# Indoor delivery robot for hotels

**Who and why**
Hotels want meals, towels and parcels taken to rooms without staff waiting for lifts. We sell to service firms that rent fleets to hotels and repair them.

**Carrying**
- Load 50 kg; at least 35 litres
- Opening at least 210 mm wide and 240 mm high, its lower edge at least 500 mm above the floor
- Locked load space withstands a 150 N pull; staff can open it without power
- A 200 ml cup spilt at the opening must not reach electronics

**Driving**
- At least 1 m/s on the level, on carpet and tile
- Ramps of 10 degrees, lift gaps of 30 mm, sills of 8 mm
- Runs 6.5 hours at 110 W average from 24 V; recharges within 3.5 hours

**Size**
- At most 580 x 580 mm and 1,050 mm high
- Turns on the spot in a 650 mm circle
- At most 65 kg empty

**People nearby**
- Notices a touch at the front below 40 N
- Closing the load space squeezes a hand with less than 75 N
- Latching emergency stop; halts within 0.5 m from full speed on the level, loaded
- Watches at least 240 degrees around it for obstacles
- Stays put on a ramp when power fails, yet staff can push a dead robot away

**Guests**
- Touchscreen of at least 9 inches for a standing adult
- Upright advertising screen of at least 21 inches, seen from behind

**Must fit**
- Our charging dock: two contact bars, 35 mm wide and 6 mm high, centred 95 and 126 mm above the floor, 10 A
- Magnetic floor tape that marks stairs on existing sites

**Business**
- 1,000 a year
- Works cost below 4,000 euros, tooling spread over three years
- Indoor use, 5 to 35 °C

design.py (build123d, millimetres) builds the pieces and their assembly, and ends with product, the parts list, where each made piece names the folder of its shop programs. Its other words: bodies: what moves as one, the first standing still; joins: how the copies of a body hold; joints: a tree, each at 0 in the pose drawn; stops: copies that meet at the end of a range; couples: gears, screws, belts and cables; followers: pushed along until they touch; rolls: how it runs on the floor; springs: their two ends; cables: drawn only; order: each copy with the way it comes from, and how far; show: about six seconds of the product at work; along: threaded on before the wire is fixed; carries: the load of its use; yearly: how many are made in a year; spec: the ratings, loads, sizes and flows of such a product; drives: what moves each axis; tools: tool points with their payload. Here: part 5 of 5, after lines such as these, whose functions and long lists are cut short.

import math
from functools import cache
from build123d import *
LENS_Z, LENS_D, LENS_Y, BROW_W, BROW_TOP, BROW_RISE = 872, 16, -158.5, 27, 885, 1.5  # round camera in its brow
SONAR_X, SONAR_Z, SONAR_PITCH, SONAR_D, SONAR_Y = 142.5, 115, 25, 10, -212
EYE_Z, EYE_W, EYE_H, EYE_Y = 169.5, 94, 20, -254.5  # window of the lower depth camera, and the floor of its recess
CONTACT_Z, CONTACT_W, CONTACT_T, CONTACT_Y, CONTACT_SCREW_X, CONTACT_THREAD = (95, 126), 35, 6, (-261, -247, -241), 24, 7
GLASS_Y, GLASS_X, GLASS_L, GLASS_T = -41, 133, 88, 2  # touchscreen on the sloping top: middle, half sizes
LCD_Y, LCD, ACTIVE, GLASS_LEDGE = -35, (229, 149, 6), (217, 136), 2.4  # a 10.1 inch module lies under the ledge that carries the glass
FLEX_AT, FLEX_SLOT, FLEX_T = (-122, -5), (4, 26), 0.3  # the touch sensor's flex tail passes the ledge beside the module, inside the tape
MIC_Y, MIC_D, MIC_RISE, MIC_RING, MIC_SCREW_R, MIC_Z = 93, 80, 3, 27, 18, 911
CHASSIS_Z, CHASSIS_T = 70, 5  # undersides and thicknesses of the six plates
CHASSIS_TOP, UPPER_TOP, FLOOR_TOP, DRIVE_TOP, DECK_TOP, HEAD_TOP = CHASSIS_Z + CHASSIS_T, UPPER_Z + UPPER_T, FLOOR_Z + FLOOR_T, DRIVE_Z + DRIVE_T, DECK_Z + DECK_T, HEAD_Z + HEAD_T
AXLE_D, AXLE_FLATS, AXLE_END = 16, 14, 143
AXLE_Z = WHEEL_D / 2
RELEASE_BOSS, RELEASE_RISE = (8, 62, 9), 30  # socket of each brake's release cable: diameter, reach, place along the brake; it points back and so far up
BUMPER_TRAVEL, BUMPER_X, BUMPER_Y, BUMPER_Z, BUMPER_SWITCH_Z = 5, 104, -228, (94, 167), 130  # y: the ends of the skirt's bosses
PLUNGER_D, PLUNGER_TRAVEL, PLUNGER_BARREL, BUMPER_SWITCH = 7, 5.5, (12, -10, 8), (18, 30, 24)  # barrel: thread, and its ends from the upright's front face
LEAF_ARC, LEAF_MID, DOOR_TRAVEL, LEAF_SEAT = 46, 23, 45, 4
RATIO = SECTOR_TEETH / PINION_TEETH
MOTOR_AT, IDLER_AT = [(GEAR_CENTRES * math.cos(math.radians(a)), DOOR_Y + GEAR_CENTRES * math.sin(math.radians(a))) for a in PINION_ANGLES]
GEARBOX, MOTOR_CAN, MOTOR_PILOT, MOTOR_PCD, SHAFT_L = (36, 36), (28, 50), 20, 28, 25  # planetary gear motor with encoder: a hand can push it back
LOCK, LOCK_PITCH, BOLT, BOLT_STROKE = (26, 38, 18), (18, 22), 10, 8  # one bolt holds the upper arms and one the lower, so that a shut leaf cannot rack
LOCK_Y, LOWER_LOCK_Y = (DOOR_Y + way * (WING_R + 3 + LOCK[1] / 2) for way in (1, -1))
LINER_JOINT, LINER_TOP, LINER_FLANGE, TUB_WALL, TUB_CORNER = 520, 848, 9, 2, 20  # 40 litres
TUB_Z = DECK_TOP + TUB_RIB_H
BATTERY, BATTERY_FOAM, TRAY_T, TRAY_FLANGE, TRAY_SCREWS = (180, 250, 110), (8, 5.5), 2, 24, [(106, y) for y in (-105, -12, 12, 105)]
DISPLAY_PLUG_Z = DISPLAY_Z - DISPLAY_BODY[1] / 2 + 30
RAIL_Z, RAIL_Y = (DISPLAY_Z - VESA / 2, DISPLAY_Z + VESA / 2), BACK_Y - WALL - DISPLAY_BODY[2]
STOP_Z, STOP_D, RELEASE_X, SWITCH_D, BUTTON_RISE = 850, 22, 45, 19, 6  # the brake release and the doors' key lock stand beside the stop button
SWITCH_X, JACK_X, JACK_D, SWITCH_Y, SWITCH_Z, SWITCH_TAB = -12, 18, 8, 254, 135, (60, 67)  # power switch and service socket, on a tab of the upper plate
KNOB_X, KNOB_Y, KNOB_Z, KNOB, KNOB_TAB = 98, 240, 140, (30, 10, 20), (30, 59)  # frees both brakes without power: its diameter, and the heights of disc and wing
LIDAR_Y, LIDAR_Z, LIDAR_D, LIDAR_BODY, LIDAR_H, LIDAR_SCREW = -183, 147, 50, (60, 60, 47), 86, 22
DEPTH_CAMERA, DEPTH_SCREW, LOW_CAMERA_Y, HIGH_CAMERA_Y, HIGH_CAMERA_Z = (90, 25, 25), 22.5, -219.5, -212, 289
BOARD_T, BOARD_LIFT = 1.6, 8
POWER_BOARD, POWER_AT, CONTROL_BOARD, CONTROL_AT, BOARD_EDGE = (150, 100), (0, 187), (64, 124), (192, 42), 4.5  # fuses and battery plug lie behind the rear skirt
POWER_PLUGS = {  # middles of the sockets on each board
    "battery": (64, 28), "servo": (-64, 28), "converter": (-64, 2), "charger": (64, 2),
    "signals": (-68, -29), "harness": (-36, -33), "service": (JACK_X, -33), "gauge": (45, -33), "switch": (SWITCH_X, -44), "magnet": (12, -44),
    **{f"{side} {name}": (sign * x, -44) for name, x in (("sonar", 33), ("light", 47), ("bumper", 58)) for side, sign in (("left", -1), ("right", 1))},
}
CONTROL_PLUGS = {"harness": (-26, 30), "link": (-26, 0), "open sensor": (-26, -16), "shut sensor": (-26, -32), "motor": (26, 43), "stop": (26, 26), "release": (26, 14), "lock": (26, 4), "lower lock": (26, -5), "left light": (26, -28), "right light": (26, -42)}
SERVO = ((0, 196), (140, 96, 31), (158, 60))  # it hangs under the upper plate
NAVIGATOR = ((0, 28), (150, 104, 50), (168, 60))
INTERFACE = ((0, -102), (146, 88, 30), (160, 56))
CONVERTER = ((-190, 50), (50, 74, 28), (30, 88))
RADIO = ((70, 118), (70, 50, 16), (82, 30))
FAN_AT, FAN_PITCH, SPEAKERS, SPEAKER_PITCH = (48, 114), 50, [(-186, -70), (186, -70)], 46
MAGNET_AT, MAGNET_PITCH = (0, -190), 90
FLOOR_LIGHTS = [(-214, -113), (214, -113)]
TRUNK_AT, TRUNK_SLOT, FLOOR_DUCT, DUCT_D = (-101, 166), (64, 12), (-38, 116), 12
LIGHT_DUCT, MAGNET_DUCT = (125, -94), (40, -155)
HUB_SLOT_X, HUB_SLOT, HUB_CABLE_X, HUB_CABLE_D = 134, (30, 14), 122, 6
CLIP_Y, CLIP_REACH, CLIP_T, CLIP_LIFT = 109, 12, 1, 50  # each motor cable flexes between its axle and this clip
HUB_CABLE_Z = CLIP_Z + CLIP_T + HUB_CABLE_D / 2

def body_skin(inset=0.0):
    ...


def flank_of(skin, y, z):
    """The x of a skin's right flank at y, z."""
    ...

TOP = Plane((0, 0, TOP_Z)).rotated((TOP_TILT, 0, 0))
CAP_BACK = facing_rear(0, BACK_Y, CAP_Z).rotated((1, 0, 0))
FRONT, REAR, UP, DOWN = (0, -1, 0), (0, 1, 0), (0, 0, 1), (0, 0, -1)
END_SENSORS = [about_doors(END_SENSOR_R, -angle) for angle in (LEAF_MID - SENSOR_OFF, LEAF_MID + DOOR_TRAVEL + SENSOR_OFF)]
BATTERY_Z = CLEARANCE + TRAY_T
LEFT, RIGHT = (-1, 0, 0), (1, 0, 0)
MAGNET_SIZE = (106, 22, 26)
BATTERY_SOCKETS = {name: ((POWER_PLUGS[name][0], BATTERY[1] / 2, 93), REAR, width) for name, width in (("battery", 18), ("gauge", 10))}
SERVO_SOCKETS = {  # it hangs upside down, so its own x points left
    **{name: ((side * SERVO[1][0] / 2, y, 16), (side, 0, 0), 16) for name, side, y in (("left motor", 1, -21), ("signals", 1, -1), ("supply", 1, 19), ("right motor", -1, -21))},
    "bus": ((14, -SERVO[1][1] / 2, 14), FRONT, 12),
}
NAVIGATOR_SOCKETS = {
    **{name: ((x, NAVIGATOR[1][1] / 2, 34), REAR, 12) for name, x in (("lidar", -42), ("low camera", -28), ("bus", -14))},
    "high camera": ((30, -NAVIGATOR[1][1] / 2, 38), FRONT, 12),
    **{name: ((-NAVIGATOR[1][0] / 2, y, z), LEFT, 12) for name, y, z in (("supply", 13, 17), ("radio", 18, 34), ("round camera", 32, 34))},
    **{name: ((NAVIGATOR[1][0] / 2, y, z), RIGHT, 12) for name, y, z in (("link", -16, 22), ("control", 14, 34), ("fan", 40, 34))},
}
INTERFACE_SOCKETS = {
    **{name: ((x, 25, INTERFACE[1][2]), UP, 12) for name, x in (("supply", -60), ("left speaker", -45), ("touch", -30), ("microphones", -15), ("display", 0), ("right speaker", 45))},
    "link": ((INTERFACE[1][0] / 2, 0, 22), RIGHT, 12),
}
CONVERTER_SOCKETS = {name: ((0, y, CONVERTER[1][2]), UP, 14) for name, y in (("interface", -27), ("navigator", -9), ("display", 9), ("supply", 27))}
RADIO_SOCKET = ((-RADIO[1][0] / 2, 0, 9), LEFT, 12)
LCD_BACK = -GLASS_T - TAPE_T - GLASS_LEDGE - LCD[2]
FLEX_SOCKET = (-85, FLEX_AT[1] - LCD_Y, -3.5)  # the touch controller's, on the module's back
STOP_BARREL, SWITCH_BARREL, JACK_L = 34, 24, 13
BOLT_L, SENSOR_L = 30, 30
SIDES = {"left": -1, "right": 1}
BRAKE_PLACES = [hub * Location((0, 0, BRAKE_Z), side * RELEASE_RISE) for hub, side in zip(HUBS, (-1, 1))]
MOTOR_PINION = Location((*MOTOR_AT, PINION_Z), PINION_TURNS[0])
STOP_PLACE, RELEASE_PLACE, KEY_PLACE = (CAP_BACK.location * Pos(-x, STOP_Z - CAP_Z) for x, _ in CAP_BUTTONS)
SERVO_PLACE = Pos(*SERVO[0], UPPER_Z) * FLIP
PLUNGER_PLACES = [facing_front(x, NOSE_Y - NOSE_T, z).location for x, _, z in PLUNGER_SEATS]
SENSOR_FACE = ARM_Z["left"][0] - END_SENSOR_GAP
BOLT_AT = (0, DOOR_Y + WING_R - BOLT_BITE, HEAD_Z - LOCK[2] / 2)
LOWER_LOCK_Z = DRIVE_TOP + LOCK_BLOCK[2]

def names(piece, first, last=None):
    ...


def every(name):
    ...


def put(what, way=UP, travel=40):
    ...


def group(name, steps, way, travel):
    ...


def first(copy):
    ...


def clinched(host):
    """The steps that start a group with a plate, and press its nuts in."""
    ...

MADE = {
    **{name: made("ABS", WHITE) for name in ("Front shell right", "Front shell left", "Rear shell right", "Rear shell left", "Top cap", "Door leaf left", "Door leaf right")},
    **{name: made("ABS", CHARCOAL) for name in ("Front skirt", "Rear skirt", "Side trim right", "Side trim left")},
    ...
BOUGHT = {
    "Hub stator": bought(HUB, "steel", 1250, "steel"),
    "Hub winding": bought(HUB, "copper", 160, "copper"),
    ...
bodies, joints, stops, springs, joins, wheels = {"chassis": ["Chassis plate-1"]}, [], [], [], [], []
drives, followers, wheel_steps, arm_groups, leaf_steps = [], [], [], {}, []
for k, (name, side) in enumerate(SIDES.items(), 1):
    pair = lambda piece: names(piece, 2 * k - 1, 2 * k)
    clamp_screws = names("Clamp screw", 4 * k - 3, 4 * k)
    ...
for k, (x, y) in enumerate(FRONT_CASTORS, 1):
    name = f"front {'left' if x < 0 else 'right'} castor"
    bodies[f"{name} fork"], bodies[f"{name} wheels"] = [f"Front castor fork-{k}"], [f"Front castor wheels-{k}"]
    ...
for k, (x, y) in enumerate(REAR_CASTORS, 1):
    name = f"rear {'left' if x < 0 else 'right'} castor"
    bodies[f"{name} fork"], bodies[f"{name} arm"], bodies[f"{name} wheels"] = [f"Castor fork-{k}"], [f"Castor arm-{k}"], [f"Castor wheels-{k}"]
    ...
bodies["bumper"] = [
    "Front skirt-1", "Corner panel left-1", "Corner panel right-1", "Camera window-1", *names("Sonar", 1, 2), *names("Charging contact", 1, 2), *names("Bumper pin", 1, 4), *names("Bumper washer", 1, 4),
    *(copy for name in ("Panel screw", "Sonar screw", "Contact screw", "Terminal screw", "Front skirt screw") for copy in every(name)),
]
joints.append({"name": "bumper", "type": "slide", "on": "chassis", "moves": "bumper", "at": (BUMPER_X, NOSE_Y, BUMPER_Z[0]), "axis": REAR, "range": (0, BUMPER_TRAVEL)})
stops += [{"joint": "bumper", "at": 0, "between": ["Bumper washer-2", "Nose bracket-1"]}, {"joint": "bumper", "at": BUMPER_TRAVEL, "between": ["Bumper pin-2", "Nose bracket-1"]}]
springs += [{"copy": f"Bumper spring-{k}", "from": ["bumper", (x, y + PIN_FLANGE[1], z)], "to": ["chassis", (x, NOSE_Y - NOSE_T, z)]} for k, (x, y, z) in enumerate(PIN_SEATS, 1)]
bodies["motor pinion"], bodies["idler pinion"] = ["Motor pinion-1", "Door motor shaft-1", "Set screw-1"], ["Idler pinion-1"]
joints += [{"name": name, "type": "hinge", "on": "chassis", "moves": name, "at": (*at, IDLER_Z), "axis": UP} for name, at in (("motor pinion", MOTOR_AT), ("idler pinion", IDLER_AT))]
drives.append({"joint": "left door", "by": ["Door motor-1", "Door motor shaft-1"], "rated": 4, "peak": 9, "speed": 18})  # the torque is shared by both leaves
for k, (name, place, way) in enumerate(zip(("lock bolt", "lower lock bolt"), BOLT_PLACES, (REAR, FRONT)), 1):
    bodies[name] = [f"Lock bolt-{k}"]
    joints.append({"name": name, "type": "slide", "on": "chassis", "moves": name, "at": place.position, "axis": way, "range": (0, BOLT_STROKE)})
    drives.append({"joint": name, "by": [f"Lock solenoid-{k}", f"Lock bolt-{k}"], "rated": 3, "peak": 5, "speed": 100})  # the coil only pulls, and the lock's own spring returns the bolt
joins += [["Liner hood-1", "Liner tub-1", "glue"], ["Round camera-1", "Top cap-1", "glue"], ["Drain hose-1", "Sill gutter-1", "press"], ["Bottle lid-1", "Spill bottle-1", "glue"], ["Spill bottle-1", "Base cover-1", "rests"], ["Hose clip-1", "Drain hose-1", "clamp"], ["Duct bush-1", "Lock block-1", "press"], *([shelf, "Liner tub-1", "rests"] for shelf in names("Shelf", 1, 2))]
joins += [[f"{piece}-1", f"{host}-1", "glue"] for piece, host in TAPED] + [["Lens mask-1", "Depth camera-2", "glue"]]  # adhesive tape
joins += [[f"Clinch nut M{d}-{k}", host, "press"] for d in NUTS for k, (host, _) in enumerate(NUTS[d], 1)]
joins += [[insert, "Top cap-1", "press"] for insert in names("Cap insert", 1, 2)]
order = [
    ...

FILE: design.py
    put(every("Nose screw"), DOWN),
    put("Rear skirt-1", REAR, 330), put(every("Rear skirt screw"), REAR),
    put("Front band-1"), put("Rear band-1"), put("Base cover-1", UP, 170), put(every("Cover screw")),
    *group("spill bottle", [first("Spill bottle-1"), put("Bottle lid-1")], UP, 60),
    *group("floor", clinched("Floor plate-1"), UP, 130), put(every("Floor screw")),
    put(["Navigation computer-1", "Interface computer-1", "Converter-1", "Fan-1", *names("Speaker", 1, 2), *names("Board spacer", 5, 8)]),
    put(every("Tray unit screw") + every("Fan screw") + every("Speaker screw")),
    put("Control board-1"), put(names("Board screw", 5, 8)),
    *group("door drive", [
        *clinched("Drive plate-1"), put("Lower slot grommet-1"),
        put(["Door motor-1", "Door motor shaft-1"], DOWN), put(every("Motor screw")),
        put(["Lower pivot-1", "Idler stud-1", *names("Rear post", 1, 2), *names("Door buffer", 1, 2)]), put(["Heavy washer M6-1", "Heavy washer M5-1"], DOWN), put([*every("Rear post screw"), "Idler screw-1"], DOWN),
        put(names("End sensor", 1, 2), DOWN), put(names("End sensor nut", 1, 2), DOWN), put(names("End sensor nut", 3, 4)),
        put("Depth camera-2", FRONT), put(names("Camera screw", 3, 4), REAR), put("Lens mask-1", FRONT),
        put("Sill gutter-1"), *group("drain hose", [first("Drain hose-1"), put("Hose clip-1")], DOWN, 40),
        put("Lock block-1"), put(["Lock solenoid-2", "Lock bolt-2"]), put([*every("Lower lock screw"), "Duct bush-1"], DOWN),
        *arm_groups["left"][0],
        put("Motor pinion-1"), put("Set screw-1", tuple(MOTOR_PINION.x_axis.direction), 80),
        put("Idler pinion-1"), put("Idler washer-1"), put("Idler screw-2"), put("Shim ring-1"),
        *arm_groups["right"][0],
        put(["Pivot spacer-1", *names("Pillar", 5, 9)]),
    ], UP, 310),
    put(every("Drive plate screw")),
    put("Deck plate-1", UP, 500), put(every("Deck screw")), put("Liner tub-1", UP, 500), put(names("Shelf", 1, 2)),
    put("Liner hood-1", UP, 360), put("Door brush-1", FRONT, 130),
    *group("head", [
        *clinched("Head plate-1"), put("Upper slot grommet-1"),
        put("Upper pivot-1", DOWN), put(["Pivot screw-1", "Radio-1"]), put(every("Radio screw")),
        *arm_groups["right"][1], put("Shim ring-2", DOWN), *arm_groups["left"][1],
        put("Large washer-1", DOWN), put("Pivot screw-2", DOWN),
        put(["Lock solenoid-1", "Lock bolt-1"], DOWN), put(every("Lock screw")),
    ], UP, 120),
    put(every("Head plate screw") + every("Liner screw")),
    *leaf_steps,
    *group("front", [
        first("Fascia-1"), put("Stem pane-1", FRONT),
        *(step for name, side in SIDES.items() for step in group(f"{name} cheek", [first(f"Front shell {name}-1"), put(f"Side light {name}-1", (-side, 0, 0), 20), put(f"Side trim {name}-1", (-side, 0, 0), 20), put(f"Light strip {name}-1", (-side, 0, 0), 20)], FRONT, 260)),
        put(every("Fascia screw"), REAR),
    ], FRONT, 270),
    put(names("Front shell screw", 1, 4), REAR, 480),
    *group("cap", [
        first("Top cap-1"),
        put([*names("Cap insert", 1, 2), "Microphone ring-1"], DOWN, 110), put(every("Microphone screw"), DOWN), put("Round camera-1", FRONT),
        put(["Stop button-1", "Release button-1", "Key lock-1"], tuple(CAP_BACK.z_dir), 50), put(["Stop button nut-1", *names("Release nut", 1, 2)], tuple(-CAP_BACK.z_dir), 50),
        put("Touch panel-1", DOWN, 110), put(["Touch glass-1", "Glass tape-1"]),
    ], UP, 120),
    put(every("Cap screw"), DOWN, 200), put(names("Front shell screw", 5, 6), REAR, 320),
    *group("back", [
        first("Rear display-1"),
        put(names("Display rail", 1, 2), FRONT), put(every("Display screw"), FRONT),
        put("Rear shell left-1", REAR, 220), put("Rear shell right-1", REAR, 220), put(every("Rail screw"), FRONT),
    ], REAR, 220),
    put(every("Rear shell screw"), REAR, 90),
]


def cable(d, *corners, finish="black rubber", end_on="chassis", riding=2, bend=3.4):
    """A cable along straight runs, bent round each corner at a radius of so many diameters; its end and so many of its last bends ride on end_on."""
    corners = [Vector(corner) for corner in corners]
    ways = [(b - a).normalized() for a, b in zip(corners, corners[1:])]
    stations = [(corners[0], ways[0])]
    for corner, before, after in zip(corners[1:], ways, ways[1:]):
        reach = bend * d * math.tan(math.radians(before.get_angle(after)) / 2)
        stations += [(corner - before * reach, before), (corner + after * reach, after)][: 1 + (reach > 0.01)]
    stations.append((corners[-1], ways[-1]))
    through = [["chassis", [round(v, 2) for v in spot], [round(v, 3) for v in way]] for spot, way in stations]
    for station in through[-1 - 2 * riding :]:
        station[0] = end_on
    return {"d": d, "finish": finish, "through": through}


def lead(spot, way, length):
    """A cable's end and its first corner."""
    return [Vector(spot), Vector(spot) + Vector(way) * length]


def plug(unit, floor, socket, length):
    at, way, _ = socket
    return lead(Vector(*unit[0], floor) + Vector(at) + Vector(way) * 0.5, way, length + 3.5)


def on_board(at, floor, spot, rise_to):
    top = floor + BOARD_LIFT + BOARD_T
    return lead((at[0] + spot[0], at[1] + spot[1], top), UP, rise_to - top)


def power(name, rise_to):
    return on_board(POWER_AT, CHASSIS_TOP, POWER_PLUGS[name], rise_to)


def control(name, rise_to):
    return on_board(CONTROL_AT, FLOOR_TOP, CONTROL_PLUGS[name], rise_to)


def servo(name, length):
    at, way, _ = SERVO_SOCKETS[name]
    return [(SERVO_PLACE * Pos(spot)).position for spot in lead(Vector(at) + Vector(way) * 0.5, way, length)]


def pack(name):
    """A lead from the battery's back to its socket on the power board."""
    x, y, z = BATTERY_SOCKETS[name][0]
    return [(x, y + 0.5, BATTERY_Z + z), *power(name, BATTERY_Z + z)[::-1]]


def lane(name, x, z):
    """From the power board, forward past the battery's flank."""
    start, turn = power(name, z)
    return [start, turn, (x, turn.Y, z), (x, -BATTERY[1] / 2 - 8, z)]


def interface(name, rise_to):
    return plug(INTERFACE, FLOOR_TOP, INTERFACE_SOCKETS[name], rise_to - FLOOR_TOP - INTERFACE[1][2] - 4)


def navigator(name, length):
    return plug(NAVIGATOR, FLOOR_TOP, NAVIGATOR_SOCKETS[name], length)


def converter(name, rise_to):
    return plug(CONVERTER, FLOOR_TOP, CONVERTER_SOCKETS[name], rise_to - FLOOR_TOP - CONVERTER[1][2] - 4)


def trunk(x, low, high):
    """Up the back, through the slots of the drive plate and the head plate."""
    return [(x, TRUNK_AT[1], low), (x, TRUNK_AT[1], high)]


def behind(place, barrel, length):
    return lead((place * Pos(0, 0, -barrel)).position, FRONT, length)[::-1]


def side_light(side):
    return lead((side * flank_of(body_skin(6.5), -124, 310), -124, 310), (-side, 0, 0), 15)


# Rails:
#   24 V pack, 30 Ah, main fuse 30 A. Its gauge tells charge, current and temperature over RS-485.
#   Charging needs no power of the robot's own: 10 A from the contacts through a 15 A fuse and an ideal diode, or 3 A from the service socket through a 5 A fuse and a diode.
#     The diodes keep contacts and socket dead, and the dock is sensed ahead of its diode.
#   24 V motors, through the stop relay: the servo drive (2 x 8 A rated, 2 x 15 A peak) and, behind a 2 A fuse, the door bridge (0.67 A) and both locks (2 x 0.33 A).
#     The control board closes that relay after a second one has precharged the drive through 33 ohms, and reads the rail behind it to find a welded contact.
#   24 V system, through the main relay that the power switch pulls: the converter (10 A fuse), the control board (0.75 A fuse), and the drive's logic and both brakes (2 x 0.5 A, 2 A fuse).
#   12 V, 10 A from the converter: both computers and the rear display; through the computers, the lidar, fan and touchscreen.
#   5 V, 0.5 A from the control board: sonars, magnetic sensor and the door motor's encoder. 5 V USB from the computers: cameras, microphones, radio.
# Each hub motor has one cable to the servo drive, with phases, brake, Hall sensors and encoder; the drive takes orders over CAN.
# One contact of the stop button lies in the coil circuit of the stop relay, the other in the drive's enable line; the computers run on.
# Without enable or power the brakes close, and hold 2 x 12 N m against 2 x 7.6 on the 10 degree ramp, loaded. The release button frees them while it is held.
# The freewheel knob frees them by two Bowden cables, with no power at all; their release switches then keep the drive from starting.
# The drive takes ramps at 0.5 m/s, and reverses at 0.3 m/s.
# The two bumper switches lie in series with the drive's forward limit, and the control board reads the same line.
# The door motor, its encoder and end sensors, the locks and the lights work from the control board; the base's lights by way of the power board.
# The control board reverses the leaves when the motor's current or its encoder tells of 20 N. Unpowered they can be pushed open, once the key has drawn both bolts.
LANE_Z, DOOR_LANE_Z = 167, 324  # heights of the runs over the battery and under the drive plate
cables = [
    cable(7, *pack("battery"), finish="red rubber"),
    cable(3, *pack("gauge")),
    cable(7, *power("servo", 112), (-116, 215, 112), *servo("supply", 45.5)[::-1], finish="red rubber"),
    cable(4, *power("signals", 112), (-100, 195, 112), *servo("signals", 29.5)[::-1]),
    cable(6, *power("converter", 125), (-60, 134, 125), (-60, 134, 278), *converter("supply", 278)[::-1], finish="red rubber"),
    cable(6, *power("harness", 112), (-47, 134, 150), (-47, 134, 312), (-20, 92, 312), *control("harness", 312)[::-1]),
    cable(4, *lane("charger", 98, 123), (60, -170, 123), *lead((0, CONTACT_Y[2] + 3, CONTACT_Z[1]), REAR, 30)[::-1], finish="red rubber", end_on="bumper"),
    cable(4, *(Vector(spot) - (0, 5 * (k < 3), 0) for k, spot in enumerate(lane("charger", 98, 116))), (60, -170, 116), *lead((0, CONTACT_Y[2] + 3, CONTACT_Z[0]), REAR, 30)[::-1], end_on="bumper"),
    cable(3, (SWITCH_X, SWITCH_Y - SWITCH_BARREL, SWITCH_Z), *power("switch", SWITCH_Z)[::-1]),
    cable(4, (JACK_X, SWITCH_Y - JACK_L, SWITCH_Z), *power("service", SWITCH_Z)[::-1], finish="red rubber"),
    cable(3, *lane("magnet", 98, 109), (*MAGNET_DUCT, 109), (*MAGNET_DUCT, CHASSIS_Z - 10), (MAGNET_DUCT[0], MAGNET_AT[1] + MAGNET_SIZE[1] / 2 + 0.5, CHASSIS_Z - 10)),
    cable(4, *servo("bus", 35.5), *navigator("bus", 28)[::-1]),
    cable(5, *lead((0, LIDAR_Y + LIDAR_BODY[1] / 2 + 0.5, LANE_Z), REAR, 25), (-42, -70, LANE_Z), (-42, 108, LANE_Z), *navigator("lidar", 24)[::-1]),
    cable(4, *lead((36, LOW_CAMERA_Y + 0.5, EYE_Z), REAR, 95), (-28, 20, LANE_Z), (-28, 108, LANE_Z), *navigator("low camera", 24)[::-1]),
    cable(4, *lead((0, HIGH_CAMERA_Y + 0.5, HIGH_CAMERA_Z - 36), REAR, 20), (30, -160, 268), (30, -70, 268), *navigator("high camera", 14)[::-1]),
    cable(5, *navigator("link", 64), *plug(INTERFACE, FLOOR_TOP, INTERFACE_SOCKETS["link"], 66)[::-1]),
    cable(5, *converter("navigator", 278), (-135, 41, 278), *navigator("supply", 56)[::-1], finish="red rubber"),
    cable(4, *converter("interface", 277), (-135, -65, 277), *interface("supply", 277)[::-1], finish="red rubber"),
    # the rear display's leads lie in open loops, long enough to be plugged with the back held 300 away
    cable(4, *converter("display", 286), (-40, 59, 286), (-40, -45, 286), (-8, -45, 286), (-8, 90, 286), (-30, 100, 286), *lead((-30, RAIL_Y - 0.5, DISPLAY_PLUG_Z), FRONT, 30)[::-1], finish="red rubber"),
    cable(5, *interface("display", 290), (12, 85, 290), (48, 85, 290), (48, -70, 290), (84, -70, 290), (84, 150, 290), (30, 155, DISPLAY_PLUG_Z), (30, RAIL_Y - 0.5, DISPLAY_PLUG_Z)),
    cable(3, navigator("control", 0)[0], *control("link", 260)[::-1]),
    cable(2.5, *navigator("fan", 20), *lead((FAN_AT[0] + FAN_PITCH / 2 + 5, 102, FLOOR_TOP + 8), RIGHT, 21)[::-1]),
    cable(4, *lead((MOTOR_AT[0] + MOTOR_CAN[0] / 2, MOTOR_AT[1], 270), RIGHT, 30), (110, 100, 255), *control("motor", 255)[::-1]),  # under the drain hose
    cable(3, *lead((*END_SENSORS[0], SENSOR_FACE - SENSOR_L), DOWN, 18), (135, -48, 305), *control("shut sensor", 305)[::-1]),
    cable(3, *lead((*END_SENSORS[1], SENSOR_FACE - SENSOR_L), DOWN, 18), *control("open sensor", 305)[::-1]),
    cable(2.5, *side_light(1), *control("right light", 310)[::-1]),
    cable(2.5, *side_light(-1), (185, -110, 310), (200, 0, 310), *control("left light", 310)[::-1]),
    cable(4, *control("stop", 304), (130, TRUNK_AT[1], 304), *trunk(-73, 304, 836), (-40, 155, 842), *behind(STOP_PLACE, STOP_BARREL, 16), finish="yellow rubber"),
    cable(2.5, *control("release", 310), (124, 158, 310), (-60, 158, 310), *trunk(-79, 310, STOP_Z), *behind(RELEASE_PLACE, SWITCH_BARREL, 13)),
    cable(3, *control("lock", 316), (118, 152, 316), (-75, 152, 316), *trunk(-106, 316, BOLT_AT[2]), *lead((-LOCK[0] / 2, LOCK_Y + 10, BOLT_AT[2]), LEFT, 45)[::-1]),
    cable(4, *lead((LOCK[0] / 2, LOCK_Y + 10, BOLT_AT[2]), RIGHT, RELEASE_X - LOCK[0] / 2), *behind(KEY_PLACE, SWITCH_BARREL, 20), finish="grey plastic"),  # the upper bolt's release cable
    cable(3, (2.5, LOWER_LOCK_Y, LOWER_LOCK_Z), (2.5, LOWER_LOCK_Y, DOOR_LANE_Z), (90, 30, DOOR_LANE_Z), *control("lower lock", DOOR_LANE_Z)[::-1]),
    cable(
        4, (-2, LOWER_LOCK_Y, LOWER_LOCK_Z), (-2, LOWER_LOCK_Y, DOOR_LANE_Z), (-60, 40, DOOR_LANE_Z), (-135, 120, DOOR_LANE_Z), *trunk(-113, DOOR_LANE_Z, 740), (-113, 157, 790), (RELEASE_X - 5, 157, 800),
        *behind(KEY_PLACE * Pos(5, 0), SWITCH_BARREL, 22), finish="grey plastic",
    ),  # the lower bolt's
    cable(FLEX_T, *(TOP.from_local_coords(spot) for spot in ((*FLEX_AT, -GLASS_T), (*FLEX_AT, LCD_BACK - 12), (FLEX_SOCKET[0] - 22, FLEX_AT[1], LCD_BACK - 12), *lead((FLEX_SOCKET[0] - 0.5, FLEX_AT[1], LCD_BACK + FLEX_SOCKET[2]), LEFT, 12)[::-1])), finish="#c8862a plastic", bend=12),  # the touch sensor's flex tail, 20 wide
    cable(3.5, *interface("microphones", 297), (-80, 20, 297), *trunk(-85, 297, 892), (-70, 120, 892), *lead((0, MIC_Y, MIC_Z - BOARD_T - 0.5), DOWN, 17)[::-1]),
    cable(5, *interface("touch", 297), (-89, 10, 297), *trunk(-93, 297, 893), (-93, 100, 893), *lead(TOP.from_local_coords((-60, LCD_Y + 50, LCD_BACK - 0.5)), -TOP.z_dir, 21)[::-1]),
    cable(3.5, *navigator("round camera", 41), *trunk(-120, 260, 891), (-120, 100, 891), (-110, 0, 878), (0, -70, 877), (0, -100, 877), *lead((0, LENS_Y + 16, LENS_Z), REAR, 15)[::-1]),
    cable(3.5, *navigator("radio", 48), *trunk(-127, 260, 884), (-127, 118, 882), plug(RADIO, HEAD_TOP, RADIO_SOCKET, 0)[0]),
]

for (name, side), plunger, light, speaker, brake in zip(SIDES.items(), PLUNGER_PLACES, FLOOR_LIGHTS, SPEAKERS, BRAKE_PLACES):
    duct = side * LIGHT_DUCT[0], LIGHT_DUCT[1]
    socket = (plunger * Pos(0, -BUMPER_SWITCH[1] / 2 - 0.5, PLUNGER_BARREL[1] - BUMPER_SWITCH[2] / 2)).position
    boss = [(brake * Pos(0, RELEASE_BOSS[1] + out, RELEASE_BOSS[2])).position for out in (36, 0)]
    cables += [
        cable(4, *lead((KNOB_X + side * 3, KNOB_Y - SWITCH_BARREL, KNOB_Z + 4), FRONT, 31), (side * 190, 185, KNOB_Z + 4), (side * 196, 128, KNOB_Z), *boss, finish="grey plastic", end_on=f"{name} carrier", riding=0, bend=7),  # the brake's release cable, in a free loop
        cable(HUB_CABLE_D, *servo(f"{name} motor", HUB_CABLE_X - SERVO[1][0] / 2 - 0.5), *((side * HUB_CABLE_X, y, HUB_CABLE_Z) for y in (CLIP_Y + 22, CLIP_Y - 5, 0)), *lead((side * AXLE_END, 0, AXLE_Z), (-side, 0, 0), AXLE_END - HUB_CABLE_X)[::-1], end_on=f"{name} carrier"),
        cable(3, *lane(f"{name} sonar", side * 109, 105), *lead((side * SONAR_X, SONAR_Y + 3.5, SONAR_Z), REAR, 40)[::-1], end_on="bumper"),
        cable(2.5, *lane(f"{name} bumper", side * BUMPER_X, 97)[:3], (socket.X, socket.Y, 97), socket),
        cable(2.5, *lane(f"{name} light", side * 114, 101)[:3], (side * 114, duct[1] + 18, 101), (*duct, 101), (*duct, 56), *lead((light[0], light[1] + 8, CHASSIS_Z - 3), DOWN, 11)[::-1]),
        cable(3, *lead((*speaker, FLOOR_TOP + 28), UP, 32), *interface(f"{name} speaker", 286)[::-1]),
    ]

product = {
    "name": "Indoor hotel delivery robot",
    "yearly": 1000,
    "pieces": {**{name: {"folder": name.lower().replace(" ", "_"), **piece} for name, piece in MADE.items()}, **BOUGHT},
    "bodies": bodies,
    "joins": joins,
    "joints": joints,
    "stops": stops,
    "springs": springs,
    "followers": followers,
    "couples": [
        {"follows": "motor pinion", "drive": "left door", "ratio": RATIO, "between": ["Motor pinion-1", "Gear sector-1"]},
        {"follows": "idler pinion", "drive": "motor pinion", "ratio": -1, "between": ["Idler pinion-1", "Motor pinion-1"]},
        {"follows": "right door", "drive": "idler pinion", "ratio": -1 / RATIO, "between": ["Gear sector-2", "Idler pinion-1"]},
    ],
    "drives": drives,
    "rolls": {"along": FRONT, "wheels": wheels},  # it also steers, by the difference of its wheels' speeds
    "tools": [{"on": "Liner tub-1", "at": (0, 0, TUB_Z + TUB_WALL), "payload_kg": 50}],
    "carries": [{"on": ["Liner tub-1"], "newtons": 490}],
    "cables": cables,
    "order": order,
    "show": [
        {"move": {"roll": -400}, "seconds": 1.3},
        {"move": {"roll": -340, **{joint["name"]: 180 for joint in joints if joint["name"].endswith("swivel")}}, "seconds": 0.5},
        {"move": {"roll": 0}, "seconds": 1.1},
        {"move": {"lock bolt": BOLT_STROKE, "lower lock bolt": BOLT_STROKE}, "seconds": 0.2},
        {"move": {"left door": DOOR_TRAVEL}, "seconds": 2.5},
        {"light": True, "seconds": 0.5},
        {"move": {"left door": 0}, "seconds": 2.5},
        {"move": {"lock bolt": 0, "lower lock bolt": 0}, "seconds": 0.2},
    ],
    "spec": {"size": [510, 520, 930], "grams": 55000, "volts": 24, "watts": 110, "run_hours": 6.5},
}
